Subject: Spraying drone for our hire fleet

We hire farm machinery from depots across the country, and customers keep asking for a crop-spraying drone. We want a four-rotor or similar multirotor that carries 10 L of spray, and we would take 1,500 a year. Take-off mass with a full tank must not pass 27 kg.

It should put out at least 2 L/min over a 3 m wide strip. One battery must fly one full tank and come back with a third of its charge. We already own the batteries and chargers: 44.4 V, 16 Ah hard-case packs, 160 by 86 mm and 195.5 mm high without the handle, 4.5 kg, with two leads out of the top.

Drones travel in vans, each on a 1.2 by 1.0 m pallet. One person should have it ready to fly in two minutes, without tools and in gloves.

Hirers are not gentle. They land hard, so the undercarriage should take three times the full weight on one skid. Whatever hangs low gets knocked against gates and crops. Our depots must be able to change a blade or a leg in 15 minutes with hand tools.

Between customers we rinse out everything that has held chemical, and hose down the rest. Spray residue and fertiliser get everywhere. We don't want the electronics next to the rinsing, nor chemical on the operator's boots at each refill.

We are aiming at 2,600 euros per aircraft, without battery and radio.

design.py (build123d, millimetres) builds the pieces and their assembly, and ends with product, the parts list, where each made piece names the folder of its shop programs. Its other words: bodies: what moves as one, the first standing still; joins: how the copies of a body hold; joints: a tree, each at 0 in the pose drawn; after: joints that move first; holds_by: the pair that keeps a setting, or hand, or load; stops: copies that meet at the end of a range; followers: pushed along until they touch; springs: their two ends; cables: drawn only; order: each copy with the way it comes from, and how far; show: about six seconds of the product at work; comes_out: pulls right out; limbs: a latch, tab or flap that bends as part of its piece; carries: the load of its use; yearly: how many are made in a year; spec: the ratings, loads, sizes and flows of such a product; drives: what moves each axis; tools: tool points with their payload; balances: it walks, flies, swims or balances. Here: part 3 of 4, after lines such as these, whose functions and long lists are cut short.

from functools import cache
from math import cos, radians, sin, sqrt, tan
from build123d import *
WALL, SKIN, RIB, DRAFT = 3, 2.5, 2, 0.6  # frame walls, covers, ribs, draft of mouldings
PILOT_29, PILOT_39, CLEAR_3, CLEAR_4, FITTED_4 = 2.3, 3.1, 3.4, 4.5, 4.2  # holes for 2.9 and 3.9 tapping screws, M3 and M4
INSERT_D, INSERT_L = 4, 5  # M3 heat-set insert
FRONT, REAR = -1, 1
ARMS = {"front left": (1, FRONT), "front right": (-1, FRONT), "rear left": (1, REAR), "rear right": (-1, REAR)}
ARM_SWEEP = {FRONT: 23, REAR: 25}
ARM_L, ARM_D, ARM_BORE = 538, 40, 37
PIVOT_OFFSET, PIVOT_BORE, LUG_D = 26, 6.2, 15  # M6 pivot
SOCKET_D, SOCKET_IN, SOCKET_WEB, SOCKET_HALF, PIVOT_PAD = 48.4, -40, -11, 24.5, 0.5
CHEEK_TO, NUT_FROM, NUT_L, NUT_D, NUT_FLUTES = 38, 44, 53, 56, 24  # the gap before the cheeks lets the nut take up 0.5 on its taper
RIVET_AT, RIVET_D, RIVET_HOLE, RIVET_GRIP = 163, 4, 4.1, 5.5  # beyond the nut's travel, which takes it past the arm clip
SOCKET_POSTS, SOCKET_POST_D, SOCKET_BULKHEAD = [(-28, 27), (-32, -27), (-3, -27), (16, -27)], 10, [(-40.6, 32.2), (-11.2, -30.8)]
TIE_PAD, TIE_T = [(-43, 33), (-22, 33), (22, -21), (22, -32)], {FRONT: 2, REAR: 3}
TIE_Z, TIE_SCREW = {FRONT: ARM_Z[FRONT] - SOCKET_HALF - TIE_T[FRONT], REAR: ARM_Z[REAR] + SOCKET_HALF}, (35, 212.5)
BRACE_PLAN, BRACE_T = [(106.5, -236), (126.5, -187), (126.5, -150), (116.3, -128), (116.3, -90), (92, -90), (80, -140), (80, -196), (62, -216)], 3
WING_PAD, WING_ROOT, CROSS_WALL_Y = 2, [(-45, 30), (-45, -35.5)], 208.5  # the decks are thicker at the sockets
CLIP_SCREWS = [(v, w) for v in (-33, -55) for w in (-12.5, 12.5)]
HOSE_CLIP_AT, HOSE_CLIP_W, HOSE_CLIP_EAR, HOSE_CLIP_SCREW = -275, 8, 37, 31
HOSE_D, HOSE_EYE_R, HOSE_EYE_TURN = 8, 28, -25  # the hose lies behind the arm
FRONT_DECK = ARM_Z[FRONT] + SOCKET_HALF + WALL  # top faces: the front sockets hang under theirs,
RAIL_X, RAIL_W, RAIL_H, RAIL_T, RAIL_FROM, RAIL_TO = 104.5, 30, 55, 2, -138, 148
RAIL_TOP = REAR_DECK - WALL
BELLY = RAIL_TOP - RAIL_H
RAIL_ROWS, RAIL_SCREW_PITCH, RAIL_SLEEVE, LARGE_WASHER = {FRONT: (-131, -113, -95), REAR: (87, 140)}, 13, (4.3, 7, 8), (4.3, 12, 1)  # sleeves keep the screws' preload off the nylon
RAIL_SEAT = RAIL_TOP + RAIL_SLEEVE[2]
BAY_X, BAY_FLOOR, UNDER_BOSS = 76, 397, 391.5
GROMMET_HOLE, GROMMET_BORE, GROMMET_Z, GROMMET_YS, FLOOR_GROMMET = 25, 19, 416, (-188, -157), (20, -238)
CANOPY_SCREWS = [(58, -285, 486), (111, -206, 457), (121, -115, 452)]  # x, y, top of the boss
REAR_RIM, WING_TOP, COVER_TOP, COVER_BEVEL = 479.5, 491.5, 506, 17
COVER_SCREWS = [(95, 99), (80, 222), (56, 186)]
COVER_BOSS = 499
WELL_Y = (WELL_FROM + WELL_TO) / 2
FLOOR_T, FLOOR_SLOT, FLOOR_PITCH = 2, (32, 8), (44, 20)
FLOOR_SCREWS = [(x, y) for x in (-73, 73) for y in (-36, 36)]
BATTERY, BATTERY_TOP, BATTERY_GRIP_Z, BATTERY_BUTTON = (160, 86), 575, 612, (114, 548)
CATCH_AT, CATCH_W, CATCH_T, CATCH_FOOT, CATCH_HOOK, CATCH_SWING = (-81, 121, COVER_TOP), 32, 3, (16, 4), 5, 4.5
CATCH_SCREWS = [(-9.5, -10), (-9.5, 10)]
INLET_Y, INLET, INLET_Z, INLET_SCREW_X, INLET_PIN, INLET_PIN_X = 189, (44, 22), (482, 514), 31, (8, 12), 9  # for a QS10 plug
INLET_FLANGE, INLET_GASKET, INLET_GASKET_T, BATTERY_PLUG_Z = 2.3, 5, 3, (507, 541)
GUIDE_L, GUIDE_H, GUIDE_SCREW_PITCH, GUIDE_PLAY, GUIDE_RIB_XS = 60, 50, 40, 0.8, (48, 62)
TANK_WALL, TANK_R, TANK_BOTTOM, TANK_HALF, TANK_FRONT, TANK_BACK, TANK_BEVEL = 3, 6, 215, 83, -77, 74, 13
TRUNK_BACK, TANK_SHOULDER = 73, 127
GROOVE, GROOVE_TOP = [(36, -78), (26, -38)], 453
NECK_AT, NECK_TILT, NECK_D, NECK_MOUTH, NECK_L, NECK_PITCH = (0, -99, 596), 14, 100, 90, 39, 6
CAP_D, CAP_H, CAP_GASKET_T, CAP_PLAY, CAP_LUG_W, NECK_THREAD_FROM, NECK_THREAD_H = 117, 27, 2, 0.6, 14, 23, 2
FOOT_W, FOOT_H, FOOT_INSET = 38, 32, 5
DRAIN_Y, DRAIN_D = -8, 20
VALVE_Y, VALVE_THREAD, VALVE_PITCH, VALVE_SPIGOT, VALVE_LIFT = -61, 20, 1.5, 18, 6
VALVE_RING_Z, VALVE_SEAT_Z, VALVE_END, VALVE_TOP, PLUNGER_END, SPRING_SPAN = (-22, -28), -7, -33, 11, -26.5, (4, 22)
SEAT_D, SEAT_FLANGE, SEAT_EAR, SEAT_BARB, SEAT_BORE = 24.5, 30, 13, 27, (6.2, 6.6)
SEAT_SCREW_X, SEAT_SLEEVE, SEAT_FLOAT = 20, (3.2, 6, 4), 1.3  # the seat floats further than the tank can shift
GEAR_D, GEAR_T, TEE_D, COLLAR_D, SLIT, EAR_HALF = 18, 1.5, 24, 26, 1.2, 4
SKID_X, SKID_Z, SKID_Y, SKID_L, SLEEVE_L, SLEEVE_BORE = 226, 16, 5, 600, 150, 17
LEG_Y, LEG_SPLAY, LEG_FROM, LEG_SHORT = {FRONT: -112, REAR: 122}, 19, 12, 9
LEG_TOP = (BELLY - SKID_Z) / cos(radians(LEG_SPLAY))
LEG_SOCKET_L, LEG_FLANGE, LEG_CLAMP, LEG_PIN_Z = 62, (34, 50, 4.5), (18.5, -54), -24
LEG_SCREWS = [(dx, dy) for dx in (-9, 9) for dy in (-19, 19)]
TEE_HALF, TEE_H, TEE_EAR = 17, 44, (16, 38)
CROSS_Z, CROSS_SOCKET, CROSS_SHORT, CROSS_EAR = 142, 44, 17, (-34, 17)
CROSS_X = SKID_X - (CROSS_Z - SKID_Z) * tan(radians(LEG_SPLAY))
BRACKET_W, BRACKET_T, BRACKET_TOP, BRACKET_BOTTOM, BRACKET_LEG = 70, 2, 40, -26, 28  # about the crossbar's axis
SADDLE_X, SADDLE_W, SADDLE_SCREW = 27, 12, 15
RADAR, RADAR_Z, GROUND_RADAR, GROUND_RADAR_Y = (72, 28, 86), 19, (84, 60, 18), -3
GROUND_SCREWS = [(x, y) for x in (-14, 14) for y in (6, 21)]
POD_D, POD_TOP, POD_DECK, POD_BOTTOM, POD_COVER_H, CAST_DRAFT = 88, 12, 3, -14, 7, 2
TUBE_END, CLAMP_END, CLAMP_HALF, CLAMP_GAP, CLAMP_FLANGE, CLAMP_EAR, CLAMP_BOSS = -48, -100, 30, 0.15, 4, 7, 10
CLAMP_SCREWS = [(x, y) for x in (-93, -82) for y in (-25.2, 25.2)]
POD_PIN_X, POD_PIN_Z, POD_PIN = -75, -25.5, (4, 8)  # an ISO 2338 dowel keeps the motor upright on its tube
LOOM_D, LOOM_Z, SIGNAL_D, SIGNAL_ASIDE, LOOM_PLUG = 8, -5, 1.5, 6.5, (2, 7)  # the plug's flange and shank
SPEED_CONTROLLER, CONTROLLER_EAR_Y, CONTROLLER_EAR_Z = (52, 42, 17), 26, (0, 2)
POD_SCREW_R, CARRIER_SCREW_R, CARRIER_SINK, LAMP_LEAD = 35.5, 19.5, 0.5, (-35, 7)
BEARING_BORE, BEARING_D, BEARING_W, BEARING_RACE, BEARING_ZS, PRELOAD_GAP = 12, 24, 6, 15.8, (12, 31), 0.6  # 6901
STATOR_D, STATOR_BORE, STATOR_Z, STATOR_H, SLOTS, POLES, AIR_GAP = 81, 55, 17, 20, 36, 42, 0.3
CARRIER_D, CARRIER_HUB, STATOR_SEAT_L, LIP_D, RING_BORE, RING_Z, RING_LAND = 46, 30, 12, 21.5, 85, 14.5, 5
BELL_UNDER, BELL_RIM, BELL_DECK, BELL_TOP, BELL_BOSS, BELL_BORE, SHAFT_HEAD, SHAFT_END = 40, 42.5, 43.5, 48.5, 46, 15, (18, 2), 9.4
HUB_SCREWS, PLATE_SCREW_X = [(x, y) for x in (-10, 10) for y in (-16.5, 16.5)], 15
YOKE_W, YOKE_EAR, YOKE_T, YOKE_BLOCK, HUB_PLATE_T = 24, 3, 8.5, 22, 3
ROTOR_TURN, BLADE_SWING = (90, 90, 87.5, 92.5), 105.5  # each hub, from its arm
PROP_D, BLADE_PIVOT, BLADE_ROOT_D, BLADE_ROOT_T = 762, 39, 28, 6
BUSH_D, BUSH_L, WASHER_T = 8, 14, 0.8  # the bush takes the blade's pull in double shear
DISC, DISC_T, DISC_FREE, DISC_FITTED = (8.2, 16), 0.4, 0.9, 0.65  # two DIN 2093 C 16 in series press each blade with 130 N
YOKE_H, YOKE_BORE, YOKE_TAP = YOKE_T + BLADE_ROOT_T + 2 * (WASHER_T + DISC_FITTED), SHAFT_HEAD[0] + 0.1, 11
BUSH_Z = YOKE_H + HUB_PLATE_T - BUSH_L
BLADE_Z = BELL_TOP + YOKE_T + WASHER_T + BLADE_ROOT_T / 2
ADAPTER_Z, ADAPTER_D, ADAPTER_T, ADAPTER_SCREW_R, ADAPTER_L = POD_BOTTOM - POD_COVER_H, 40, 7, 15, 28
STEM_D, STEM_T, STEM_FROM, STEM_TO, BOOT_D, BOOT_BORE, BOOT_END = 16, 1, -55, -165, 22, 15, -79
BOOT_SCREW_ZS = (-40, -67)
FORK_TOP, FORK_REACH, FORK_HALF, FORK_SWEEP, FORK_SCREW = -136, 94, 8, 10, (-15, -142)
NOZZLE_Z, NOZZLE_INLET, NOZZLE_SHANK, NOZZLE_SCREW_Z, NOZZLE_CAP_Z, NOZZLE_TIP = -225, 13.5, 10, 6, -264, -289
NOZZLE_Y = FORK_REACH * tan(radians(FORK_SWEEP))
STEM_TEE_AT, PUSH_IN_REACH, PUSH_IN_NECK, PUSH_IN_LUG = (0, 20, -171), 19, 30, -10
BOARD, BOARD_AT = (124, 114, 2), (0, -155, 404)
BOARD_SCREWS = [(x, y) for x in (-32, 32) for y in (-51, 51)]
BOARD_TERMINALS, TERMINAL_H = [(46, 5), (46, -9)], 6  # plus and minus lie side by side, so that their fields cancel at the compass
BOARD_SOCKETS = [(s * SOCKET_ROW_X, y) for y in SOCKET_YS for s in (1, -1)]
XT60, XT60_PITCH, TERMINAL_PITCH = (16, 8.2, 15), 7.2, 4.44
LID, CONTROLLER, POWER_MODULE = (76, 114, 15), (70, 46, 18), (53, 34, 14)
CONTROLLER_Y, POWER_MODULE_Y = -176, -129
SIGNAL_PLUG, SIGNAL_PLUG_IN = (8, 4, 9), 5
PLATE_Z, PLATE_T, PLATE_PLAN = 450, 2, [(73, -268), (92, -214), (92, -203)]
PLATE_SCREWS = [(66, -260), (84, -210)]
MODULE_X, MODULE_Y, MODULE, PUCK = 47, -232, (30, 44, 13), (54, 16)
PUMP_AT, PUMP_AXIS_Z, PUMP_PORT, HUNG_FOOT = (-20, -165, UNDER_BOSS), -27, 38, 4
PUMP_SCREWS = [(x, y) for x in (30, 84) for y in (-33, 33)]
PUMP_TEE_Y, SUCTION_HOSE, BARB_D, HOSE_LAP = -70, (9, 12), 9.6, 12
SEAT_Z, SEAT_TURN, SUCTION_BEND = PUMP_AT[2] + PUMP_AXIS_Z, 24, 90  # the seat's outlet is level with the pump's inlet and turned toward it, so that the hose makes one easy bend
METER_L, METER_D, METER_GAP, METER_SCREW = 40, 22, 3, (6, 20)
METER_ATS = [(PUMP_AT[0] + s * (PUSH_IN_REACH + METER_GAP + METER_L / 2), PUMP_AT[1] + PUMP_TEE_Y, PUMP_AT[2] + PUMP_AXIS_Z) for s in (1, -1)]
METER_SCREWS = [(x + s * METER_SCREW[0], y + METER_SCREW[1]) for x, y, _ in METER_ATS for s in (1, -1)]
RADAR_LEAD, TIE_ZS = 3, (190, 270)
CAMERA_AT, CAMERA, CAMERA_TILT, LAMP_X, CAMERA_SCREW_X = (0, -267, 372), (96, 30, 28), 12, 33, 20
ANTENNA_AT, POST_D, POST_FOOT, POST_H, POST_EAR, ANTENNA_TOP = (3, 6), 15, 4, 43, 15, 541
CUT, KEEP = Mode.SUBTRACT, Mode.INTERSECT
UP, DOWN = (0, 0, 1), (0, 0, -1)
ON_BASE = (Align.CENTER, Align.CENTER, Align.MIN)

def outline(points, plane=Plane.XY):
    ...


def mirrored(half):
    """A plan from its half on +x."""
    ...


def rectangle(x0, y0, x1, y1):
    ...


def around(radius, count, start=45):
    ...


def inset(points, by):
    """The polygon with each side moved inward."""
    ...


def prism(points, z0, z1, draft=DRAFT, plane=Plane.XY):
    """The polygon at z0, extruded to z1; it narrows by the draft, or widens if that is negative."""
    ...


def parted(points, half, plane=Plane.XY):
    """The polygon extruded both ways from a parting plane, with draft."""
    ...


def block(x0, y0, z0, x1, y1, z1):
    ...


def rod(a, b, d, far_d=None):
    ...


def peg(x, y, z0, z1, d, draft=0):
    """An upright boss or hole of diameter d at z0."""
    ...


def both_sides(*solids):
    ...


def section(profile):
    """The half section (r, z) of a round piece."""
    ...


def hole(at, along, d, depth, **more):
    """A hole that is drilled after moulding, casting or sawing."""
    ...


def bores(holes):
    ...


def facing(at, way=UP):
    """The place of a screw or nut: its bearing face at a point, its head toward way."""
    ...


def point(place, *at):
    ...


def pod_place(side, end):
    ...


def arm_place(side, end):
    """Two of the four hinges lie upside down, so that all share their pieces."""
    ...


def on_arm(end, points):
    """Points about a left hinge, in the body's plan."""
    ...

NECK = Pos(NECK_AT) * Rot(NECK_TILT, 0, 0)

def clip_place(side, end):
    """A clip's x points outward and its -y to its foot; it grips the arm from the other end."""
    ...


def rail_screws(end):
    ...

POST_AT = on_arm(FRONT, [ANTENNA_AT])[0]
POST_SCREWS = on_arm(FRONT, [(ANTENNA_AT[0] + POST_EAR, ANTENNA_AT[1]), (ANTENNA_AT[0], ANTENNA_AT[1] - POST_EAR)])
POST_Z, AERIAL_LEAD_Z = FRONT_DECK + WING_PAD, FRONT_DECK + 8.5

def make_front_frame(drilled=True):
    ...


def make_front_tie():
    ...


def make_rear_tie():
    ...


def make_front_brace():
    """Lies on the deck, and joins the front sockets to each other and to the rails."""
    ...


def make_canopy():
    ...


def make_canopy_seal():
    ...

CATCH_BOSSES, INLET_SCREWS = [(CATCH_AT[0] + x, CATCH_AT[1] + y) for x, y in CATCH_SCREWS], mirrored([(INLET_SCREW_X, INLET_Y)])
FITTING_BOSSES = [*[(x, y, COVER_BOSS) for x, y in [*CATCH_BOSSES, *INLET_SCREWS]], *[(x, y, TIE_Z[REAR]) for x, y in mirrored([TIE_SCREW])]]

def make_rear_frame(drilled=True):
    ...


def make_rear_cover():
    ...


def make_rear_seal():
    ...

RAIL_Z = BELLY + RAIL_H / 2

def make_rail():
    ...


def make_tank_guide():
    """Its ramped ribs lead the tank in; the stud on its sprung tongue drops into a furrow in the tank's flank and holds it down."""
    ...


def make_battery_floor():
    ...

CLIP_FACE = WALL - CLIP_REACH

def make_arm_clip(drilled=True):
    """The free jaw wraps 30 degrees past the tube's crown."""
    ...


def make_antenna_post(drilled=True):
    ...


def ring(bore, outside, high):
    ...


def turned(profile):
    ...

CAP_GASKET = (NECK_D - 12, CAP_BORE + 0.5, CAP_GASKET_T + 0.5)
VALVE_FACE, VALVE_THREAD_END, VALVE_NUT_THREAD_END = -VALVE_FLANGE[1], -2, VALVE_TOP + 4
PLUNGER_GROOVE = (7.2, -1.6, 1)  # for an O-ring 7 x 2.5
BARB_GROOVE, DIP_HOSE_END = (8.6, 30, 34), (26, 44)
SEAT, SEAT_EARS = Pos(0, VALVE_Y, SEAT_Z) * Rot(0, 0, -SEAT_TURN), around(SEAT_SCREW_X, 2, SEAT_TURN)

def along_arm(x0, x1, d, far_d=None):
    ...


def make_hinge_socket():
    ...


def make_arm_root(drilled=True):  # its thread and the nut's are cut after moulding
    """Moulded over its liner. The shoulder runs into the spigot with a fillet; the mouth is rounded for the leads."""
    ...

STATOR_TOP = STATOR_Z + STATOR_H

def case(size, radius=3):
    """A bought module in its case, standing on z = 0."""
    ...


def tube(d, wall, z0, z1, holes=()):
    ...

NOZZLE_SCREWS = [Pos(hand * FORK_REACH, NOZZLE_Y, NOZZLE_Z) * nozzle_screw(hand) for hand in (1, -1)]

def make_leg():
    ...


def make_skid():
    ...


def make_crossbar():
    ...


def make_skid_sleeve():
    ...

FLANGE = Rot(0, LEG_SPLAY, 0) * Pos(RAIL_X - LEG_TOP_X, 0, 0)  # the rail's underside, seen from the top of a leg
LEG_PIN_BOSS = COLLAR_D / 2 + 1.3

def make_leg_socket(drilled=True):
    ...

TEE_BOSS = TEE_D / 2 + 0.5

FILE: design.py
def make_skid_tee():
    y, z = TEE_EAR
    sleeve = rod((0, -TEE_HALF, 0), (0, TEE_HALF, 0), TEE_D)
    with BuildPart() as tee:
        add([sleeve, peg(0, 0, 0, TEE_H, TEE_D - 0.4), parted(rectangle(-y - 4.5, z - 5, y + 4.5, z + 5), EAR_HALF, Plane.YZ), along_arm(-TEE_BOSS, TEE_BOSS, 8)])
        add([rod((0, -TEE_HALF, 0), (0, TEE_HALF, 0), GEAR_D + 0.1), peg(0, 0, 0, TEE_H, GEAR_D) - sleeve, peg(0, 0, TEE_H - 0.6, TEE_H, GEAR_D, -45), block(-SLIT / 2, -30, z - 12, SLIT / 2, 30, TEE_H)], mode=CUT)
        add([along_arm(-TEE_BOSS, TEE_BOSS, CLEAR_3), *[rod((-5, s * y, z), (5, s * y, z), CLEAR_3) for s in (1, -1)]], mode=CUT)
    return tee.part


LEG_WAY = Vector(-sin(radians(LEG_SPLAY)), 0, cos(radians(LEG_SPLAY)))


def crossbar_bore():
    return along_arm(-CROSS_SOCKET - 40, 0, GEAR_D) - rod(LEG_WAY * -30, LEG_WAY * 30, COLLAR_D - 2)


def cross_slit():
    return block(-CROSS_SOCKET - 40, -SLIT / 2, -30, 0, SLIT / 2, 30)


CROSS_TEE_ENDS, GATE_FLAT = {1: TEE_HALF + 3, -1: -TEE_HALF}, 16.6
CROSS_TEE_HOLES = [hole(LEG_WAY * CROSS_TEE_ENDS[1], -LEG_WAY, GEAR_D, 2 * TEE_HALF + 12)]


def crossbar_tee_core(side):
    """What an upright core reaches of the leg's slanted bore, from above or from below."""
    mouth = Face(Wire.make_circle(GEAR_D / 2 - 0.6, Plane(LEG_WAY * CROSS_TEE_ENDS[side], z_dir=LEG_WAY)))
    core = Solid.extrude(mouth, (0, 0, 60 * side)) + (Solid.extrude(mouth, (0, 0, -60 * side)) & rod(LEG_WAY * -40, LEG_WAY * 40, GEAR_D - 0.6))
    return core & block(-0.5, -40, -90, -40 * side, 40, 90)


def make_crossbar_tee(drilled=True):
    """One slit runs through both bores, so that two screws clamp leg and crossbar."""
    x, z = CROSS_EAR
    with BuildPart() as tee:
        add(rod(*[LEG_WAY * end for end in CROSS_TEE_ENDS.values()], COLLAR_D))
        chamfer(tee.edges().filter_by(GeomType.CIRCLE), 1.2)
        add([along_arm(-CROSS_SOCKET, 0, COLLAR_D - 0.8), parted(rectangle(x - 5, -z - 4.5, x + 5, z + 4.5), EAR_HALF, Plane.XZ)])
        add(bores(CROSS_TEE_HOLES) if drilled else [crossbar_tee_core(side) for side in CROSS_TEE_ENDS], mode=CUT)
        add([crossbar_bore(), cross_slit(), block(GATE_FLAT, -9, -30, 30, 9, 0), *[rod((x, -5, s * z), (x, 5, s * z), CLEAR_3) for s in (1, -1)]], mode=CUT)
    return tee.part


def make_cable_tie():
    """Round a leg and the lead that lies on its -y side."""
    r, lead = GEAR_D / 2, RADAR_LEAD / 2
    with BuildPart() as tie:
        with BuildSketch():
            for strap, mode in ((1, Mode.ADD), (0, CUT)):
                Circle(r + strap, mode=mode)
                with Locations((0, -r)):
                    SlotOverall(4 * lead + 2 * strap, 2 * (lead + strap), 90, mode=mode)
            with Locations((-r - 0.5, 0)):
                Rectangle(3.5, 4.5, align=(Align.MAX, Align.CENTER))
        extrude(amount=2.5)
    return tie.part


# Radars: the origin is the middle of the crossbar; the obstacle radar looks toward -y, the ground radar down
BRACKET_FACE = -GEAR_D / 2 - BRACKET_T
SADDLE_SCREWS = [(x, z) for x in (-SADDLE_X, SADDLE_X) for z in (-SADDLE_SCREW, SADDLE_SCREW)]
SADDLE_FACE = -GEAR_D / 2 + 4.5


def make_radar_bracket():
    inner, floor = BRACKET_FACE + BRACKET_T, BRACKET_BOTTOM + BRACKET_T
    with BuildPart() as bracket:
        with BuildSketch(Plane.YZ) as angle:
            add(outline([(BRACKET_FACE, BRACKET_TOP), (BRACKET_FACE, BRACKET_BOTTOM), (BRACKET_LEG, BRACKET_BOTTOM), (BRACKET_LEG, floor), (inner, floor), (inner, BRACKET_TOP)]))
            fillet(angle.vertices().sort_by_distance((BRACKET_FACE, BRACKET_BOTTOM))[0], 2 * BRACKET_T)
            fillet(angle.vertices().sort_by_distance((inner, floor))[0], BRACKET_T)
        extrude(amount=BRACKET_W / 2, both=True)
        add([*[rod((x, BRACKET_FACE, z), (x, inner, z), CLEAR_3) for x, z in SADDLE_SCREWS], *[peg(x, y, BRACKET_BOTTOM, floor, CLEAR_3) for x, y in GROUND_SCREWS]], mode=CUT)
    return bracket.part


SADDLE_HOLES = [hole((s * SADDLE_SCREW, SADDLE_FACE, 0), (0, -1, 0), CLEAR_3, 6) for s in (1, -1)]


def make_radar_saddle(drilled=True):
    r, foot = GEAR_D / 2, 0.5 - GEAR_D / 2
    with BuildPart() as saddle:
        with BuildSketch():
            Circle(r + 2.8)
            add([outline(rectangle(-r - 2.8, foot, r + 2.8, 0)), outline(rectangle(-SADDLE_SCREW - 4.5, foot, SADDLE_SCREW + 4.5, SADDLE_FACE))])
            Circle(r, mode=CUT)
            add([outline(rectangle(-r, -20, r, 0)), outline(rectangle(-30, -20, 30, foot))], mode=CUT)
        extrude(amount=SADDLE_W / 2, both=True)
        if drilled:
            add(bores(SADDLE_HOLES), mode=CUT)
    return saddle.part


def make_obstacle_radar():
    w, d, h = RADAR
    with BuildPart() as radar:
        with BuildSketch(Plane.XZ.offset(-BRACKET_FACE)):
            with Locations((0, RADAR_Z)):
                RectangleRounded(w + 6, h + 2, 6)
        extrude(amount=9)
        with BuildSketch(Plane.XZ.offset(9 - BRACKET_FACE)):
            with Locations((0, RADAR_Z)):
                RectangleRounded(w, h - 2, 7)
        extrude(amount=d - 9)
        fillet(radar.edges().group_by(Axis.Y)[0], 3)
        with Locations(Plane.XZ.offset(9 - BRACKET_FACE) * Pos(0, RADAR_Z)), GridLocations(w - 4, h - 8, 2, 2):  # the case's screws, in its corners
            Cylinder(5, d, align=ON_BASE, mode=CUT)
            add(ring(2.5, *HEADS["ISO4762"][3]))
        add([peg(-20, BRACKET_FACE - 9, RADAR_Z, RADAR_Z + h / 2 + 8, 15), peg(-20, BRACKET_FACE - 9, RADAR_Z + h / 2 + 8, RADAR_Z + h / 2 + 13, 15, 30)])  # cable gland
        add([rod((x, BRACKET_FACE, z), (x, BRACKET_FACE - 8, z), 3) for x, z in SADDLE_SCREWS], mode=CUT)
    return radar.part


def make_ground_radar():
    with BuildPart() as radar:
        with BuildSketch(Plane.XY.offset(BRACKET_BOTTOM)):
            with Locations((0, GROUND_RADAR_Y)):
                RectangleRounded(*GROUND_RADAR[:2], 6)
        extrude(amount=-GROUND_RADAR[2])
        fillet(radar.edges().group_by(Axis.Z)[0], 3)
        add([peg(x, y, BRACKET_BOTTOM, BRACKET_BOTTOM - 8, 3) for x, y in GROUND_SCREWS], mode=CUT)
    return radar.part


# ---------------------------------------------------------------- electrics and pump
def make_distribution_board():
    with BuildPart() as board:
        with BuildSketch():
            Rectangle(*BOARD[:2])
            with Locations(*BOARD_SCREWS):
                Circle(1.6, mode=CUT)
            with Locations(*BOARD_SOCKETS), GridLocations(XT60_PITCH, 0, 2, 1):
                Circle(2.25, mode=CUT)
            with Locations(*BOARD_TERMINALS):
                Circle(2.65, mode=CUT)
                with GridLocations(TERMINAL_PITCH, TERMINAL_PITCH, 3, 3):
                    Circle(0.9, mode=CUT)
        extrude(amount=BOARD[2])
    return board.part


def lid_skin(by):
    """A hood over the middle of the board, stepped down at both ends for its screws."""
    return prism(inset(rectangle(-LID[0] / 2, 11 - LID[1] / 2, LID[0] / 2, LID[1] / 2 - 11), by), 0, LID[2] - by, 1)


def make_board_cover():
    with BuildPart() as lid:
        Box(LID[0] + 2, LID[1], 2, align=ON_BASE)
        add(lid_skin(0))
        add([lid_skin(2), *[peg(x, y, 0, 2, CLEAR_3) for x, y in BOARD_SCREWS]], mode=CUT)
    return lid.part


def make_electronics_plate():
    with BuildPart() as plate:
        with BuildSketch() as plan:
            add(outline(mirrored(PLATE_PLAN)))
            fillet(plan.vertices(), 4)
            with Locations(*mirrored(PLATE_SCREWS)):
                Circle(CLEAR_3 / 2, mode=CUT)
        extrude(amount=PLATE_T)
    return plate.part


def make_power_socket():
    with BuildPart() as socket:
        Box(*XT60, align=ON_BASE)
        add([peg(x, 0, XT60[2] - 7, XT60[2], 3.5) for x in (-XT60_PITCH / 2, XT60_PITCH / 2)], mode=CUT)
        chamfer(socket.edges().filter_by(Axis.Z).group_by(Axis.X)[0], 2.4)  # the key
    return socket.part


def make_power_plug():
    with BuildPart() as plug:
        Box(*XT60[:2], 9, align=ON_BASE)
        chamfer(plug.edges().filter_by(Axis.Z).group_by(Axis.X)[0], 2.4)
        add([peg(x, 0, -6.5, 0, 3.5) for x in (-XT60_PITCH / 2, XT60_PITCH / 2)])
    return plug.part


# The flight controller's keyed sockets: four motors on its ends; radars, flow meters, pump and camera in front; receivers and supply on top
PORTS = {**{arm: facing((side * CONTROLLER[0] / 2, end * 13, 9), (side, 0, 0)) for arm, (side, end) in ARMS.items()},
         **{name: facing((10 * k - 22, -CONTROLLER[1] / 2, 9), (0, -1, 0)) for k, name in enumerate(("rear radar", "front radar", "right meter", "pump", "camera", "left meter"))},
         **{name: facing((x, y, CONTROLLER[2])) for name, x, y in (("radio", 22, -10), ("positioning", -22, -10), ("satellite", 0, -10), ("supply", -12, 10))}}


def make_signal_plug(tight=0.02):
    with BuildPart() as plug:
        with Locations((0, 0, -SIGNAL_PLUG_IN)):
            Box(SIGNAL_PLUG[0] + tight, SIGNAL_PLUG[1] + tight, SIGNAL_PLUG[2], align=ON_BASE)
        chamfer(plug.edges().filter_by(Axis.Z).group_by(Axis.X)[0], 1.2)  # the key
    return plug.part


def make_flight_controller():
    with BuildPart() as controller:
        add(case(CONTROLLER))
        add([port * make_signal_plug(0) for port in PORTS.values()], mode=CUT)
    return controller.part


def make_terminal():
    with BuildPart() as terminal:
        Box(10, 10, TERMINAL_H, align=ON_BASE)
        Cylinder(2.5, TERMINAL_H, align=ON_BASE, mode=CUT)
    return terminal.part


def make_cable_lug():
    with BuildPart() as lug:
        add([peg(0, 0, 0, 1.2, 10), block(0, -3.5, 0, 9, 3.5, 1.2), rod((8, 0, 0.6), (18, 0, 0.6), 8)])
        add(peg(0, 0, 0, 1.2, 5.3), mode=CUT)
    return lug.part


def make_grommet():
    r, flange = GROMMET_HOLE / 2, GROMMET_HOLE / 2 + 2.5
    return turned([(GROMMET_BORE / 2, 2), (flange - 1, 2), (flange, 0), (r, 0), (r, -WALL), (r + 0.8, -WALL), (r - 0.5, -WALL - 2), (GROMMET_BORE / 2, -WALL - 2)])


BATTERY_Z = BELLY + WALL + FLOOR_T


def make_battery():
    top, grip = BATTERY_TOP - BATTERY_Z, BATTERY_GRIP_Z - BATTERY_Z
    with BuildPart() as battery:
        with BuildSketch(Plane.XY.offset(5)):
            RectangleRounded(*BATTERY, 4)
        extrude(amount=top - 5)
        chamfer(battery.edges().group_by(Axis.Z)[0], 3)
        add(both_sides(block(61, -38, 0, 67, 38, 5)))  # runners
        add(block(-77, -40, top - 3, 77, 40, top), mode=CUT)
        add(prism(mirrored([(62, grip), (72, top - 3), (65, top - 3), (57, grip - 8)]), -8, 8, 0, Plane.XZ))  # handle
        with BuildSketch(Plane.YZ.offset(BATTERY[0] / 2)):  # round the charge button
            with Locations((BATTERY_BUTTON[0] - WELL_Y, BATTERY_BUTTON[1] - BATTERY_Z)):
                Circle(6)
                Circle(4.5, mode=CUT)
        extrude(amount=-1, mode=CUT)
    return battery.part


CATCH_HOLES = [hole((x, y, CATCH_FOOT[1]), DOWN, CLEAR_3, CATCH_FOOT[1] + 2) for x, y in CATCH_SCREWS]


def make_battery_catch(drilled=True):
    """A leaf on the cover that hooks over the pack's top edge, whichever way round it stands. The pack pushes it aside by its ramp, a thumb by its tip."""
    (toe, foot), hook = CATCH_FOOT, BATTERY_TOP + 0.4 - COVER_TOP
    leaf = [(0, 0), (0, hook), (CATCH_HOOK, hook), (CATCH_HOOK, hook + 1.5), (-2, hook + 14), (-2, hook + 21), (-5, hook + 21), (-5, hook + 13), (-0.5, hook + 5), (-CATCH_T, hook + 3),
            (-CATCH_T, foot + 4), (-CATCH_T - 2, foot), (-toe, foot), (-toe, 0)]
    with BuildPart() as catch:
        add(parted(leaf, CATCH_W / 2, Plane.XZ))
        if drilled:
            add(bores(CATCH_HOLES), mode=CUT)
    return catch.part


def make_battery_socket():
    """Screwed to the frame; it stands up through the cover and has no pocket in which liquid could gather. Its pins are dead once the plug is off."""
    low, top = INLET_Z
    with BuildPart() as socket:
        with Locations((0, 0, low)):
            Box(*INLET, top - low, align=ON_BASE)
        chamfer(socket.edges().filter_by(Axis.Z).group_by(Axis.X)[0], 3)  # the key
        with BuildSketch(Plane.XY.offset(COVER_BOSS)):
            RectangleRounded(2 * INLET_SCREW_X + 9, INLET[1] + 2 * INLET_GASKET, 4)
            with GridLocations(2 * INLET_SCREW_X, 0, 2, 1):
                Circle(CLEAR_3 / 2, mode=CUT)
        extrude(amount=INLET_FLANGE)
        add(both_sides(peg(INLET_PIN_X, 0, top, top + INLET_PIN[1], INLET_PIN[0])))
    return socket.part


def make_battery_plug():  # its skirt laps over the socket
    low, top = BATTERY_PLUG_Z
    with BuildPart() as plug:
        add(Pos(0, 0, low) * case((INLET[0] + 4, INLET[1] + 4, top - low), 2))
        add(make_battery_socket(), mode=CUT)
    return plug.part


def make_inlet_gasket():  # between the socket's flange and the cover
    with BuildPart() as gasket:
        with BuildSketch():
            RectangleRounded(INLET[0] + 2 * INLET_GASKET, INLET[1] + 2 * INLET_GASKET, 2)
            Rectangle(*INLET, mode=CUT)
        extrude(amount=INLET_GASKET_T)
    return gasket.part


def pump_rotor(play):
    return [rod((a - play, 0, PUMP_AXIS_Z + lift), (b + play, 0, PUMP_AXIS_Z + lift), d + 2 * play) for a, b, d, lift in ((2, 82, 6, 0), (40, 72, 24, 0), (6, 14, 14 + 3 * bool(play), 1.5 * (not play)))]


def make_pump():
    """Hangs by its feet from z = 0; the ports lie along y through the origin's plumb line."""
    z = PUMP_AXIS_Z
    with BuildPart() as pump:
        add([block(-29, -17, z - 15, -14, 17, z + 15), block(-14, -21, z - 22, 30, 21, z + 21)])
        fillet(pump.edges().filter_by(Axis.X), 4)
        add([rod((30, 0, z), (82, 0, z), 48), rod((0, -PUMP_PORT, z), (0, PUMP_PORT, z), BARB_D), peg(10, 0, z, z - 25, 30), block(20, -38, -HUNG_FOOT, 94, 38, 0), block(32, -12, -6, 80, 12, -2),
             *[rod((16, y, z), (86, y, z), 7) for y in (-24, 24)]])
        add([*[peg(x, y, -HUNG_FOOT, 0, CLEAR_4) for x, y in PUMP_SCREWS], *pump_rotor(0.05), *[rod((0, s * 12, z), (0, s * PUMP_PORT, z), 6.5) for s in (1, -1)]], mode=CUT)
    return pump.part

def make_suction_hose():  # from the valve's seat to the pump
    start, end = point(SEAT, 0, HOSE_LAP - SEAT_BARB, 0), Vector(PUMP_AT) + (0, PUMP_PORT - HOSE_LAP, PUMP_AXIS_Z)
    corner = point(SEAT, 0, PUMP_AT[0] / sin(radians(SEAT_TURN)), 0)
    with BuildPart() as hose:
        with BuildLine():
            FilletPolyline(start, corner, end, radius=SUCTION_BEND)
        with BuildSketch(Plane(start, z_dir=corner - start)):
            Circle(SUCTION_HOSE[1] / 2)
            Circle(SUCTION_HOSE[0] / 2, mode=CUT)
        sweep()
    return hose.part


def make_hose_clamp():
    r = SUCTION_HOSE[1] / 2 - 0.1
    with BuildPart() as clamp:
        with BuildSketch(Plane.XZ):
            Circle(r + 0.6)
            Rectangle(5, r + 3, align=(Align.CENTER, Align.MAX))
            with Locations((0, -r - 1.6)):
                Rectangle(3.8, 1.6, mode=CUT)
            Circle(r, mode=CUT)
        extrude(amount=3.5, both=True)
    return clamp.part


METER_FOOT = TIE_Z[FRONT] - METER_ATS[0][2]


def make_flow_meter():
    """A turbine between two push-in ports; its foot lies under the front tie."""
    (x, y), half = METER_SCREW, METER_L / 2
    with BuildPart() as meter:
        add([along_arm(-half, half, 14), peg(0, 0, -8.5, 8.5, METER_D), block(-x - 4, 8, 0, x + 4, 11, METER_FOOT), block(-x - 4, 8, METER_FOOT - SKIN, x + 4, y + 5, METER_FOOT)])
        add([along_arm(-half, half, 5), *both_sides(along_arm(half - HOSE_LAP, half, HOSE_D), peg(x, y, METER_FOOT - SKIN, METER_FOOT, CLEAR_3))], mode=CUT)
    return meter.part


def make_pump_rotor():  # shaft, magnet rotor and the eccentric that works the diaphragm
    with BuildPart() as rotor:
        add(pump_rotor(0))
    return rotor.part


CAMERA_AIM = Rot(CAMERA_TILT, 0, 0)
LENSES = [(-LAMP_X, 16), (LAMP_X, 16), (0, 12)]


def make_camera():
    w, d, h = CAMERA
    top = UNDER_BOSS - CAMERA_AT[2]
    with BuildPart() as camera:
        with BuildSketch(Plane(CAMERA_AIM * Plane.XZ.location)):
            RectangleRounded(w, h, 12)
        extrude(amount=d / 2, both=True)
        fillet(camera.edges().filter_by(GeomType.CIRCLE), 3)
        add([block(-10, -6, 0, 10, 6, top), block(-CAMERA_SCREW_X - 6, -6, top - HUNG_FOOT, CAMERA_SCREW_X + 6, 6, top)])
        add([*[CAMERA_AIM * rod((x, -d / 2, 0), (x, 2 - d / 2, 0), size) for x, size in LENSES], *both_sides(peg(CAMERA_SCREW_X, 0, top - HUNG_FOOT, top, CLEAR_4), peg(CAMERA_SCREW_X, 0, -h, top - HUNG_FOOT, 8.5))], mode=CUT)
    return camera.part


def make_lens(d):
    return turned([(0, 0), (d / 2, 0), (d / 2, 2), (d / 3, 3), (0, 3.5)])


def make_antenna():
    """z = 0 is its shoulder on the post."""
    top = ANTENNA_TOP - POST_Z - POST_H
    return turned([(0, -8), (4.48, -8), (4.48, 0), (13, 0), (14, 2), (13.5, 16), (11, 20), (10.5, top - 2), (9, top), (0, top)])


# ---------------------------------------------------------------- standard parts
HEADS = {"ISO4762": {3: (5.5, 3), 4: (7, 4)}, "ISO7380": {3: (5.7, 1.65), 4: (7.6, 2.2), 5: (9.5, 2.75), 6: (10.5, 3.3)}, "TAPPING": {2.9: (5.5, 2.4), 3.9: (7.4, 3.2)}, "ISO10642": {3: (6.7, 1.85)}}
NUTS = {"ISO10511 M3": (3, 5.5, 2.4, 1.6), "ISO10511 M4": (4, 7, 3.2, 1.8), "ISO7040 M6": (6, 10, 5.2, 1.8)}


@cache
def make_screw(name):
    kind, size = name.split()
    d, length = map(float, size.lstrip("M").split("x"))
    r, (head, high) = d / 2, HEADS[kind][d]
    tip = [(0.1 * d, -length), (r, 0.8 * d - length)] if kind == "TAPPING" else [(0.8 * r, -length), (r, 0.1 * d - length)]
    crown = {"ISO4762": [(r, 0), (head / 2, 0), (head / 2, 0.9 * high), (0.45 * head, high)], "ISO7380": [(r, 0), (head / 2, 0), (head / 2, 0.15 * high), (0.42 * head, 0.55 * high), (0.22 * head, high)],
             "TAPPING": [(r, 0), (head / 2, 0), (head / 2, 0.55 * high), (0.33 * head, high)], "ISO10642": [(r, -high), (head / 2, 0)]}[kind]
    top = crown[-1][1]
    with BuildPart() as screw:
        revolve(section([(0, -length), *tip, *crown, (0, top)]), Axis.Z)
        with BuildSketch(Plane.XY.offset(top)):
            RegularPolygon(0.4 * d if kind == "ISO4762" else 0.32 * d, 6, major_radius=False)
        extrude(amount=-0.55 * high, mode=CUT)
    return screw.part


@cache
def make_nut(name):
    d, flats, high, collar = NUTS[name]
    with BuildPart() as nut:
        with BuildSketch():
            RegularPolygon(flats / 2, 6, major_radius=False)
        extrude(amount=high)
        add(rod((0, 0, high), (0, 0, high + collar), 0.94 * flats, 0.8 * flats))
        add(peg(0, 0, 0, high + collar, d), mode=CUT)
    return nut.part


def make_blind_rivet():
    """As set, with its mandrel in it."""
    r, back = RIVET_D / 2, -RIVET_GRIP
    return turned([(0, 0.5), (1.2, 0.5), (1.2, 1.7), (2.7, 1.4), (4.2, 0.6), (4.2, 0), (r, 0), (r, back), (2.9, back - 1), (2.2, back - RIVET_D), (0, back - RIVET_D)])


def make_disc_spring():
    inner, outer = DISC[0] / 2, DISC[1] / 2
    return turned([(outer, 0), (outer, DISC_T), (inner, DISC_FREE), (inner, DISC_FREE - DISC_T)])


def make_dowel(d, length):
    return turned([(0, 0), (0.4 * d, 0), (d / 2, 0.1 * d), (d / 2, length - 0.1 * d), (0.4 * d, length), (0, length)])


def make_o_ring(bore, cord):
    with BuildPart() as seal:
        Torus((bore + cord) / 2, cord / 2)
    return seal.part


# ---------------------------------------------------------------- where the copies stand
def each(parents, *places):
    return [parent * place for parent in parents for place in places or [Location()]]


def screws(points, z, way=UP):
    return [facing((x, y, z), way) for x, y in points]


HERE, HALF_TURN = [Location()], [Location(), Rot(0, 0, 180)]
PLUS_X, MINUS_X, PLUS_Y, MINUS_Y = (1, 0, 0), (-1, 0, 0), (0, 1, 0), (0, -1, 0)
PODS, HINGES = [pod_place(*arm) for arm in ARMS.values()], [arm_place(*arm) for arm in ARMS.values()]
PIVOTS = [Pos(point(hinge, 0, PIVOT_OFFSET, 0)) for hinge in HINGES]
TUBES = each(PODS, Pos(-ARM_L, 0, 0))
ROTORS = [pod * Rot(0, 0, turn) for pod, turn in zip(PODS, ROTOR_TURN)]
BLADES = each(each(ROTORS, *HALF_TURN), Pos(BLADE_PIVOT, 0, BLADE_Z))
STEMS = PODS[:2]
NOZZLES = each(STEMS, *[Pos(s * FORK_REACH, NOZZLE_Y, NOZZLE_Z) for s in (1, -1)])
HOSE_CLIPS = [stem * Location(Plane.YZ.offset(HOSE_CLIP_AT)) * flip for stem, flip in zip(STEMS, (Location(), Rot(0, 180, 0)))]
SPLAY_OUT = {1: Location(), -1: Rot(0, 0, 180)}
LEGS = [Pos(s * SKID_X, y, SKID_Z) * SPLAY_OUT[s] * Rot(0, -LEG_SPLAY, 0) for s in (1, -1) for y in LEG_Y.values()]
LEG_TOPS = each(LEGS, Pos(0, 0, LEG_TOP))
CROSS_TEES = [Pos(s * CROSS_X, y, CROSS_Z) * SPLAY_OUT[s] for s in (1, -1) for y in LEG_Y.values()]
RADARS = [Pos(0, y, CROSS_Z) * turn for y, turn in zip(LEG_Y.values(), HALF_TURN)]
CLIPS = [clip_place(*arm) for arm in ARMS.values()]
GUIDES = [Location(Plane((s * (RAIL_X - RAIL_W / 2), 0, RAIL_Z), x_dir=(0, -s, 0), z_dir=(-s, 0, 0))) for s in (1, -1)]
POSTS = [Pos(s * POST_AT[0], POST_AT[1], POST_Z) * Rot(0, 0, turn) for s, turn in ((1, -ARM_SWEEP[FRONT]), (-1, ARM_SWEEP[FRONT] - 90))]
VALVE, CAP, PUMP, PCB = Pos(0, VALVE_Y, GROOVE_TOP), NECK * Pos(0, 0, NECK_L + CAP_GASKET_T), Pos(PUMP_AT), Pos(BOARD_AT) * Pos(0, 0, BOARD[2])
PUMP_TEE = PUMP * Pos(0, PUMP_TEE_Y, PUMP_AXIS_Z) * Rot(-90, 0, 0)
TEES = [*each(STEMS, Pos(STEM_TEE_AT)), PUMP_TEE]
SOCKETS = each([PCB], *[Pos(x, y, 0) for x, y in BOARD_SOCKETS])
TERMINALS, FLIGHT_CONTROLLER = each([PCB], *[Pos(x, y, 0) for x, y in BOARD_TERMINALS]), PCB * Pos(0, CONTROLLER_Y - BOARD_AT[1], LID[2])
WELLS = [*[(s * x, y, z) for x, y, z in CANOPY_SCREWS for s in (1, -1)], *[(x, y, COVER_BOSS) for x, y in mirrored(COVER_SCREWS)]]
FOOT_X, FOOT_YS = TANK_HALF - FOOT_INSET - FOOT_W, (TRUNK_BACK - FOOT_INSET - FOOT_W, TANK_FRONT + FOOT_INSET + FOOT_W)
LID_TOP, PLATE_TOP = BOARD_AT[2] + BOARD[2] + LID[2], PLATE_Z + PLATE_T
STRAINER_AT = (0, 30, TANK_BOTTOM + TANK_WALL)
INNER_POSTS, OUTER_POSTS, REAR_POSTS = (mirrored(on_arm(end, posts)) for end, posts in ((FRONT, SOCKET_POSTS[:2]), (FRONT, SOCKET_POSTS[2:]), (REAR, SOCKET_POSTS)))
SEAT_SCREWS = mirrored([(SEAT_SCREW_X, VALVE_Y)])

AT = {
    "Front frame": HERE, "Rear frame": HERE, "Canopy": HERE, "Canopy seal": HERE, "Rear cover": HERE, "Rear seal": HERE,
    "Cover insert": [Pos(well) for well in WELLS],
    "Cover screw": [Pos(x, y, z + 2) for x, y, z in WELLS],
    "Rail": [Pos(s * RAIL_X, 0, RAIL_Z) for s in (1, -1)],
    "Rail sleeve": screws([*rail_screws(FRONT), *rail_screws(REAR)], RAIL_TOP),
    "Front brace": [Pos(0, 0, RAIL_SEAT)],
    "Front rail screw": screws(rail_screws(FRONT), RAIL_SEAT + BRACE_T),
    "Rail washer": screws(rail_screws(REAR), RAIL_SEAT),
    "Rear rail screw": screws(rail_screws(REAR), RAIL_SEAT + LARGE_WASHER[2]),
    "Front tie": [Pos(0, 0, TIE_Z[FRONT])], "Rear tie": [Pos(0, 0, TIE_Z[REAR])],
    "Tie screw": screws(mirrored([TIE_SCREW]), TIE_Z[REAR] + TIE_T[REAR]),
    "Frame insert": [Pos(boss) for boss in FITTING_BOSSES],
    "Tank guide": GUIDES,
    "Guide screw": each(GUIDES, *screws(mirrored([(GUIDE_SCREW_PITCH / 2, 0)]), SKIN)),
    "Battery floor": [Pos(0, WELL_Y, BELLY + WALL)],
    "Floor screw": screws([(x, WELL_Y + y) for x, y in FLOOR_SCREWS], BATTERY_Z),
    "Arm clip": CLIPS,
    "Clip screw": each(CLIPS, *[facing((CLIP_FACE, v, w), PLUS_X) for v, w in CLIP_SCREWS]),
    "Antenna post": POSTS,
    "Antenna": each(POSTS, Pos(0, 0, POST_H)),
    "Post insert": screws(mirrored(POST_SCREWS), POST_Z),
    "Post screw": screws(mirrored(POST_SCREWS), POST_Z + POST_FOOT),
    "Grommet": [*[facing((s * (BAY_X - 0.2), y, GROMMET_Z), (-s, 0, 0)) for s in (1, -1) for y in GROMMET_YS], facing((*FLOOR_GROMMET, BAY_FLOOR + WALL))],
    # Landing gear
    "Leg": LEGS, "Skid tee": LEGS, "Leg socket": LEG_TOPS, "Crossbar tee": CROSS_TEES,
    "Skid": [Pos(s * SKID_X, SKID_Y, SKID_Z) * SPLAY_OUT[s] * Rot(0, -LEG_SPLAY, 0) * Rot(90, 0, 0) for s in (1, -1)],
    "Skid sleeve": [facing((s * SKID_X, SKID_Y + end * (SKID_L / 2 - SLEEVE_L), SKID_Z), (0, end, 0)) for s in (1, -1) for end in (FRONT, REAR)],
    "Crossbar": each(RADARS, Rot(0, 90, 0)),
    "Leg socket screw": each(each(LEG_TOPS, FLANGE), *screws(LEG_SCREWS, -LEG_FLANGE[2], DOWN)),
    "Leg locating screw": each(LEG_TOPS, facing((-LEG_PIN_BOSS, 0, LEG_PIN_Z), MINUS_X)),
    "Leg clamp screw": each(LEG_TOPS, facing((LEG_CLAMP[0], -EAR_HALF, LEG_CLAMP[1]), MINUS_Y)),
    "Leg clamp nut": each(LEG_TOPS, facing((LEG_CLAMP[0], EAR_HALF, LEG_CLAMP[1]), PLUS_Y)),
    "Skid bolt": each(LEGS, facing((TEE_BOSS, 0, 0), PLUS_X)),
    "Skid nut": each(LEGS, facing((-TEE_BOSS, 0, 0), MINUS_X)),
    "Skid tee screw": each(LEGS, *[facing((EAR_HALF, s * TEE_EAR[0], TEE_EAR[1]), PLUS_X) for s in (1, -1)]),
    "Skid tee nut": each(LEGS, *[facing((-EAR_HALF, s * TEE_EAR[0], TEE_EAR[1]), MINUS_X) for s in (1, -1)]),
    "Crossbar screw": each(CROSS_TEES, *[facing((CROSS_EAR[0], -EAR_HALF, s * CROSS_EAR[1]), MINUS_Y) for s in (1, -1)]),
    "Crossbar nut": each(CROSS_TEES, *[facing((CROSS_EAR[0], EAR_HALF, s * CROSS_EAR[1]), PLUS_Y) for s in (1, -1)]),
    "Cable tie": each(LEGS[2:], *[Pos(0, 0, z) for z in TIE_ZS]),
    "Radar bracket": RADARS, "Obstacle radar": RADARS, "Ground radar": RADARS[:1],
    "Radar saddle": each(RADARS, *[Pos(s * SADDLE_X, 0, 0) * Rot(0, 90, 0) for s in (1, -1)]),
    "Saddle screw": each(RADARS, *[facing((x, SADDLE_FACE, z), PLUS_Y) for x, z in SADDLE_SCREWS]),
    "Ground radar screw": each(RADARS[:1], *screws(GROUND_SCREWS, BRACKET_BOTTOM + BRACKET_T)),
    # Arms
    "Hinge socket": HINGES, "Arm root": HINGES, "Root liner": HINGES,
    "Socket screw": [*screws(INNER_POSTS, POST_Z + BRACE_T), *screws(OUTER_POSTS, POST_Z + LARGE_WASHER[2]), *screws(REAR_POSTS, TIE_Z[REAR] + TIE_T[REAR])],
    "Socket washer": [*screws(OUTER_POSTS, POST_Z), *screws(REAR_POSTS, RAIL_TOP - WING_PAD, DOWN)],
    "Socket nut": [*screws([*INNER_POSTS, *OUTER_POSTS], TIE_Z[FRONT], DOWN), *screws(REAR_POSTS, RAIL_TOP - WING_PAD - LARGE_WASHER[2], DOWN)],
    "Pivot bolt": each(PIVOTS, Pos(0, 0, SOCKET_HALF + PIVOT_PAD)),
    "Pivot nut": each(PIVOTS, facing((0, 0, -SOCKET_HALF - PIVOT_PAD), DOWN)),
    "Sleeve nut": each(HINGES, facing((NUT_FROM, 0, 0), PLUS_X)),
    "Arm tube": TUBES,
    "Tube rivet": each(TUBES, *[facing((RIVET_AT, s * ARM_D / 2, 0), (0, s, 0)) for s in (1, -1)]),
    "Hinge grommet": each(HINGES, facing((SOCKET_WEB, 0, 0), PLUS_X)),
    "Loom plug": each(PODS, Location(Plane.YZ.offset(TUBE_END - LOOM_PLUG[0]))),
    "Hose clip": HOSE_CLIPS,
    "Hose clip screw": each(HOSE_CLIPS, facing((-WALL, -HOSE_CLIP_SCREW, 0), MINUS_X)),
    # Pods and propellers
    "Pod base": PODS, "Pod clamp": PODS, "Pod lamp": PODS, "Stator carrier": PODS, "Bell": ROTORS, "Motor fan": ROTORS, "Motor shaft": PODS,
    "Pod clamp screw": each(PODS, *screws(CLAMP_SCREWS, CLAMP_EAR)),
    "Pod pin": each(PODS, Pos(POD_PIN_X, 0, POD_PIN_Z)),
    "Pod cover": each(PODS, Pos(0, 0, ADAPTER_Z)),
    "Pod cover screw": each(PODS, *screws(around(POD_SCREW_R, 4), POD_BOTTOM - 2, DOWN)),
    "Speed controller": PODS,
    "Controller screw": each(PODS, *screws([(0, s * CONTROLLER_EAR_Y) for s in (1, -1)], CONTROLLER_EAR_Z[0], DOWN)),
    "Carrier screw": each(PODS, *screws(around(CARRIER_SCREW_R, 4), POD_TOP - POD_DECK + CARRIER_SINK, DOWN)),
    "Bearing outer ring": each(PODS, *[Pos(0, 0, z) for z in BEARING_ZS]),
    "Bearing inner ring": each(PODS, *[Pos(0, 0, z) for z in BEARING_ZS]),
    "Bearing spacer": each(PODS, Pos(0, 0, BEARING_ZS[0] + BEARING_W)),
    "Inner spacer": each(PODS, Pos(0, 0, BEARING_ZS[0] + BEARING_W)),
    "Preload spring": each(PODS, Pos(0, 0, STATOR_TOP)),
    "Stator core": each(PODS, Pos(0, 0, STATOR_Z)), "Stator winding": each(PODS, Pos(0, 0, STATOR_Z)), "Magnet set": each(PODS, Pos(0, 0, STATOR_Z)),
    "Flux ring": each(PODS, Pos(0, 0, RING_Z)),
    "Circlip": each(PODS, Pos(0, 0, POD_TOP - 1.05)),
    "Hub yoke": each(ROTORS, Pos(0, 0, BELL_TOP)),
    "Hub plate": each(ROTORS, Pos(0, 0, BELL_TOP + YOKE_H)),
    "Hub screw": each(ROTORS, *screws(HUB_SCREWS, BELL_TOP + YOKE_EAR)),
    "Hub plate screw": each(ROTORS, *[Pos(s * PLATE_SCREW_X, 0, BELL_TOP + YOKE_H + HUB_PLATE_T) for s in (1, -1)]),
    "Blade CW": [*BLADES[:2], *BLADES[6:]], "Blade CCW": BLADES[2:6],
    "Blade washer": each(BLADES, Pos(0, 0, -BLADE_ROOT_T / 2 - WASHER_T), Pos(0, 0, BLADE_ROOT_T / 2)),
    "Blade spring": each(each(BLADES, Pos(0, 0, BLADE_ROOT_T / 2 + WASHER_T + DISC_FITTED)), Pos(0, 0, -DISC_FREE), facing((0, 0, DISC_FREE), DOWN)),
    "Blade bush": each(BLADES, Pos(0, 0, BELL_TOP + BUSH_Z - BLADE_Z)),
    "Blade bolt": each(BLADES, Pos(0, 0, BELL_TOP + BUSH_Z + BUSH_L - BLADE_Z)),
    # Nozzles
    "Nozzle adapter": STEMS, "Nozzle boot": STEMS, "Nozzle stem": STEMS, "Nozzle fork": STEMS, "Outer nozzle body": NOZZLES[::2], "Inner nozzle body": NOZZLES[1::2],
    "Nozzle cap": each(NOZZLES, Pos(0, 0, NOZZLE_CAP_Z - NOZZLE_Z)),
    "Nozzle screw": each(STEMS, *NOZZLE_SCREWS),
    "Adapter screw": each(STEMS, *screws(around(ADAPTER_SCREW_R, 4), ADAPTER_Z - ADAPTER_T, DOWN)),
    "Boot screw": each(STEMS, *[facing((BOOT_D / 2 - 0.8, 0, z), PLUS_X) for z in BOOT_SCREW_ZS]),
    "Boot nut": each(STEMS, *[facing((0.8 - BOOT_D / 2, 0, z), MINUS_X) for z in BOOT_SCREW_ZS]),
    "Fork screw": each(STEMS, facing((FORK_SCREW[0], -EAR_HALF, FORK_SCREW[1]), MINUS_Y)),
    "Fork nut": each(STEMS, facing((FORK_SCREW[0], EAR_HALF, FORK_SCREW[1]), PLUS_Y)),
    "Stem tee": TEES[:2], "Pump tee": TEES[2:],
    "Stem tee screw": each(TEES[:2], facing((0, 1, PUSH_IN_LUG), PLUS_Y)),
    "Tee collar": each(TEES[:2], facing((PUSH_IN_REACH, 0, 0), PLUS_X), facing((-PUSH_IN_REACH, 0, 0), MINUS_X), Pos(0, 0, PUSH_IN_NECK)),
    # Tank, valve and pump
    "Tank": HERE, "Tank handle": HERE, "Tank cap": [CAP], "Cap vent": [CAP],
    "Cap gasket": [CAP * Pos(0, 0, -CAP_GASKET[2])],
    "Tank foot": [Pos(x, y, TANK_BOTTOM) * Rot(0, 0, 90 * k) for k, (x, y) in enumerate([(FOOT_X, FOOT_YS[0]), (-FOOT_X, FOOT_YS[0]), (-FOOT_X, FOOT_YS[1]), (FOOT_X, FOOT_YS[1])])],
    "Drain": [Pos(0, DRAIN_Y, TANK_BOTTOM)], "Strainer": [Pos(STRAINER_AT)],
    "Valve body": [VALVE], "Valve plunger": [VALVE], "Valve nut": [VALVE],
    "Valve spring": [VALVE * Pos(0, 0, SPRING_SPAN[0])], "Valve gasket": [VALVE * Pos(0, 0, VALVE_FACE - 0.15)], "Plunger ring": [VALVE * Pos(0, 0, PLUNGER_GROOVE[2] - 1.25)],
    "Spigot ring": [VALVE * Pos(0, 0, z) for z in VALVE_RING_Z],
    "Valve seat": [SEAT],
    "Seat insert": screws(SEAT_SCREWS, FRONT_DECK), "Seat sleeve": screws(SEAT_SCREWS, FRONT_DECK), "Seat washer": screws(SEAT_SCREWS, FRONT_DECK + SEAT_SLEEVE[2]),
    "Seat screw": screws(SEAT_SCREWS, FRONT_DECK + SEAT_SLEEVE[2] + LARGE_WASHER[2]),
    "Dip hose": [VALVE * Pos(0, 0, DIP_HOSE_END[0])], "Dip hose clamp": [VALVE * Pos(0, 0, sum(BARB_GROOVE[1:]) / 2) * Rot(90, 0, 0)],
    "Flow meter": [Pos(at) for at in METER_ATS],
    "Meter hose": [PUMP_TEE * facing((s * (PUSH_IN_REACH - HOSE_LAP), 0, 0), (s, 0, 0)) for s in (1, -1)],
    "Meter screw": screws(METER_SCREWS, TIE_Z[FRONT] - SKIN, DOWN),
    "Pump": [PUMP], "Pump rotor": [PUMP],
    "Pump screw": each([PUMP], *screws(PUMP_SCREWS, -HUNG_FOOT, DOWN)),
    "Suction hose": HERE, "Pump hose": [PUMP_TEE * Pos(0, 0, PUSH_IN_NECK - 10)],
    "Hose clamp": [SEAT * Pos(0, 7.5 - SEAT_BARB, 0), *each([PUMP], *[Pos(0, s * (PUMP_PORT - 7), PUMP_AXIS_Z) for s in (1, -1)])],
    # Electrics
    "Battery": [Pos(0, WELL_Y, BATTERY_Z)], "Battery socket": [Pos(0, INLET_Y, 0)], "Battery plug": [Pos(0, INLET_Y, 0)], "Inlet gasket": [Pos(0, INLET_Y, COVER_BOSS + INLET_FLANGE)],
    "Battery catch": [Pos(CATCH_AT)],
    "Catch screw": screws(CATCH_BOSSES, COVER_TOP + CATCH_FOOT[1]),
    "Battery socket screw": screws(INLET_SCREWS, COVER_BOSS + INLET_FLANGE),
    "Distribution board": [Pos(BOARD_AT)], "Board cover": [PCB],
    "Board screw": each([PCB], *screws(BOARD_SCREWS, 2)),
    "Power socket": SOCKETS, "Power plug": each(SOCKETS, Pos(0, 0, XT60[2])),
    "Terminal": TERMINALS, "Cable lug": each(TERMINALS, Pos(0, 0, TERMINAL_H)), "Terminal washer": each(TERMINALS, Pos(0, 0, TERMINAL_H + 1.2)), "Terminal screw": each(TERMINALS, Pos(0, 0, TERMINAL_H + 1.7)),
    "Flight controller": [FLIGHT_CONTROLLER], "Signal plug": each([FLIGHT_CONTROLLER], *PORTS.values()), "Power module": [Pos(0, POWER_MODULE_Y, LID_TOP)],
    "Electronics plate": [Pos(0, 0, PLATE_Z)], "Plate screw": screws(mirrored(PLATE_SCREWS), PLATE_TOP),
    "Radio receiver": [Pos(MODULE_X, MODULE_Y, PLATE_TOP)], "Positioning module": [Pos(-MODULE_X, MODULE_Y, PLATE_TOP)], "Satellite receiver": [Pos(0, MODULE_Y - 3, PLATE_TOP)],
    "Camera": [Pos(CAMERA_AT)],
    "Camera screw": screws(mirrored([(CAMERA_SCREW_X, CAMERA_AT[1])]), UNDER_BOSS - HUNG_FOOT, DOWN),
    "Lamp lens": [Pos(CAMERA_AT) * CAMERA_AIM * facing((x, 2 - CAMERA[1] / 2, 0), MINUS_Y) for x, _ in LENSES[:2]],
    "Camera lens": [Pos(CAMERA_AT) * CAMERA_AIM * facing((0, 2 - CAMERA[1] / 2, 0), MINUS_Y)],
}


def placed(name, piece):
    return [place * piece for place in AT[name]]


def fastened(name):
    return placed(name, make_nut(FASTENERS[name]) if FASTENERS[name] in NUTS else make_screw(FASTENERS[name]))


# Screws that run in aluminium go in with medium thread locker
FASTENERS = {name: size for size, names in {
    "TAPPING 2.9x9.5": ["Floor screw", "Clip screw", "Hose clip screw", "Plate screw"],
    "TAPPING 2.9x13": ["Adapter screw", "Board screw", "Meter screw"],
    "TAPPING 2.9x19": ["Stem tee screw"],
    "TAPPING 3.9x13": ["Pump screw", "Camera screw"],
    "ISO7380 M3x6": ["Guide screw"],
    "ISO7380 M3x8": ["Cover screw", "Post screw", "Leg locating screw", "Ground radar screw", "Battery socket screw", "Tie screw", "Controller screw"],
    "ISO7380 M3x10": ["Nozzle screw", "Seat screw"],
    "ISO7380 M3x16": ["Catch screw"],
    "ISO7380 M3x25": ["Boot screw"],
    "ISO7380 M3x30": ["Skid bolt"],
    "ISO7380 M4x10": ["Leg socket screw"],
    "ISO7380 M4x14": ["Rear rail screw"],
    "ISO7380 M4x16": ["Front rail screw"],
    "ISO7380 M5x8": ["Terminal screw"],
    "ISO7380 M5x20": ["Blade bolt"],
    "ISO7380 M6x60": ["Pivot bolt"],
    "ISO4762 M3x8": ["Pod cover screw"],
    "ISO4762 M3x10": ["Hub screw"],
    "ISO4762 M3x12": ["Saddle screw"],
    "ISO4762 M3x14": ["Skid tee screw", "Crossbar screw", "Fork screw"],
    "ISO4762 M3x16": ["Pod clamp screw"],
    "ISO4762 M4x12": ["Hub plate screw"],
    "ISO4762 M4x14": ["Leg clamp screw"],
    "ISO4762 M4x65": ["Socket screw"],
    "ISO10642 M3x10": ["Carrier screw"],
    "ISO10511 M3": ["Skid nut", "Skid tee nut", "Crossbar nut", "Boot nut", "Fork nut"],
    "ISO10511 M4": ["Leg clamp nut", "Socket nut"],
    "ISO7040 M6": ["Pivot nut"],
}.items() for name in names}

if __name__ == "__main__":
    assembly = Compound(children=[
        *placed("Front frame", make_front_frame()),  # Front frame
        *placed("Rear frame", make_rear_frame()),  # Rear frame
        *placed("Canopy", make_canopy()),  # Canopy
        *placed("Canopy seal", make_canopy_seal()),  # Canopy seal
        *placed("Rear cover", make_rear_cover()),  # Rear cover
        *placed("Rear seal", make_rear_seal()),  # Rear seal
        *placed("Cover insert", tube(INSERT_D, 0.5, -INSERT_L, 0)),  # Cover insert
        *fastened("Cover screw"),  # Cover screw
        *placed("Rail", make_rail()),  # Rail
        *fastened("Front rail screw"),  # Front rail screw
        *fastened("Rear rail screw"),  # Rear rail screw
        *placed("Rail sleeve", ring(*RAIL_SLEEVE)),  # Rail sleeve
        *placed("Rail washer", ring(*LARGE_WASHER)),  # Rail washer
        *placed("Front brace", make_front_brace()),  # Front brace
        *placed("Front tie", make_front_tie()),  # Front tie
        *placed("Rear tie", make_rear_tie()),  # Rear tie
        *fastened("Tie screw"),  # Tie screw
        *placed("Frame insert", tube(INSERT_D, 0.5, -INSERT_L, 0)),  # Frame insert
        *placed("Tank guide", make_tank_guide()),  # Tank guide
        *fastened("Guide screw"),  # Guide screw
        *placed("Battery floor", make_battery_floor()),  # Battery floor
        *fastened("Floor screw"),  # Floor screw
        *placed("Arm clip", make_arm_clip()),  # Arm clip
        *fastened("Clip screw"),  # Clip screw
        *placed("Antenna post", make_antenna_post()),  # Antenna post
        *placed("Antenna", make_antenna()),  # Antenna
        *placed("Post insert", tube(INSERT_D, 0.5, -INSERT_L, 0)),  # Post insert
        *fastened("Post screw"),  # Post screw
        *placed("Grommet", make_grommet()),  # Grommet
        *placed("Leg", make_leg()),  # Leg
        *placed("Skid tee", make_skid_tee()),  # Skid tee
        *placed("Leg socket", make_leg_socket()),  # Leg socket
        *placed("Crossbar tee", make_crossbar_tee()),  # Crossbar tee
        *placed("Skid", make_skid()),  # Skid
        *placed("Skid sleeve", make_skid_sleeve()),  # Skid sleeve
        *placed("Crossbar", make_crossbar()),  # Crossbar
        *fastened("Leg socket screw"),  # Leg socket screw
        *fastened("Leg locating screw"),  # Leg locating screw
        *fastened("Leg clamp screw"),  # Leg clamp screw
        *fastened("Leg clamp nut"),  # Leg clamp nut
        *fastened("Skid bolt"),  # Skid bolt
        *fastened("Skid nut"),  # Skid nut
        *fastened("Skid tee screw"),  # Skid tee screw
        *fastened("Skid tee nut"),  # Skid tee nut
        *fastened("Crossbar screw"),  # Crossbar screw
        *fastened("Crossbar nut"),  # Crossbar nut
        *placed("Cable tie", make_cable_tie()),  # Cable tie
        *placed("Radar bracket", make_radar_bracket()),  # Radar bracket
        *placed("Obstacle radar", make_obstacle_radar()),  # Obstacle radar
        *placed("Ground radar", make_ground_radar()),  # Ground radar
        *placed("Radar saddle", make_radar_saddle()),  # Radar saddle
        *fastened("Saddle screw"),  # Saddle screw
        *fastened("Ground radar screw"),  # Ground radar screw
        *placed("Hinge socket", make_hinge_socket()),  # Hinge socket
        *placed("Arm root", make_arm_root()),  # Arm root
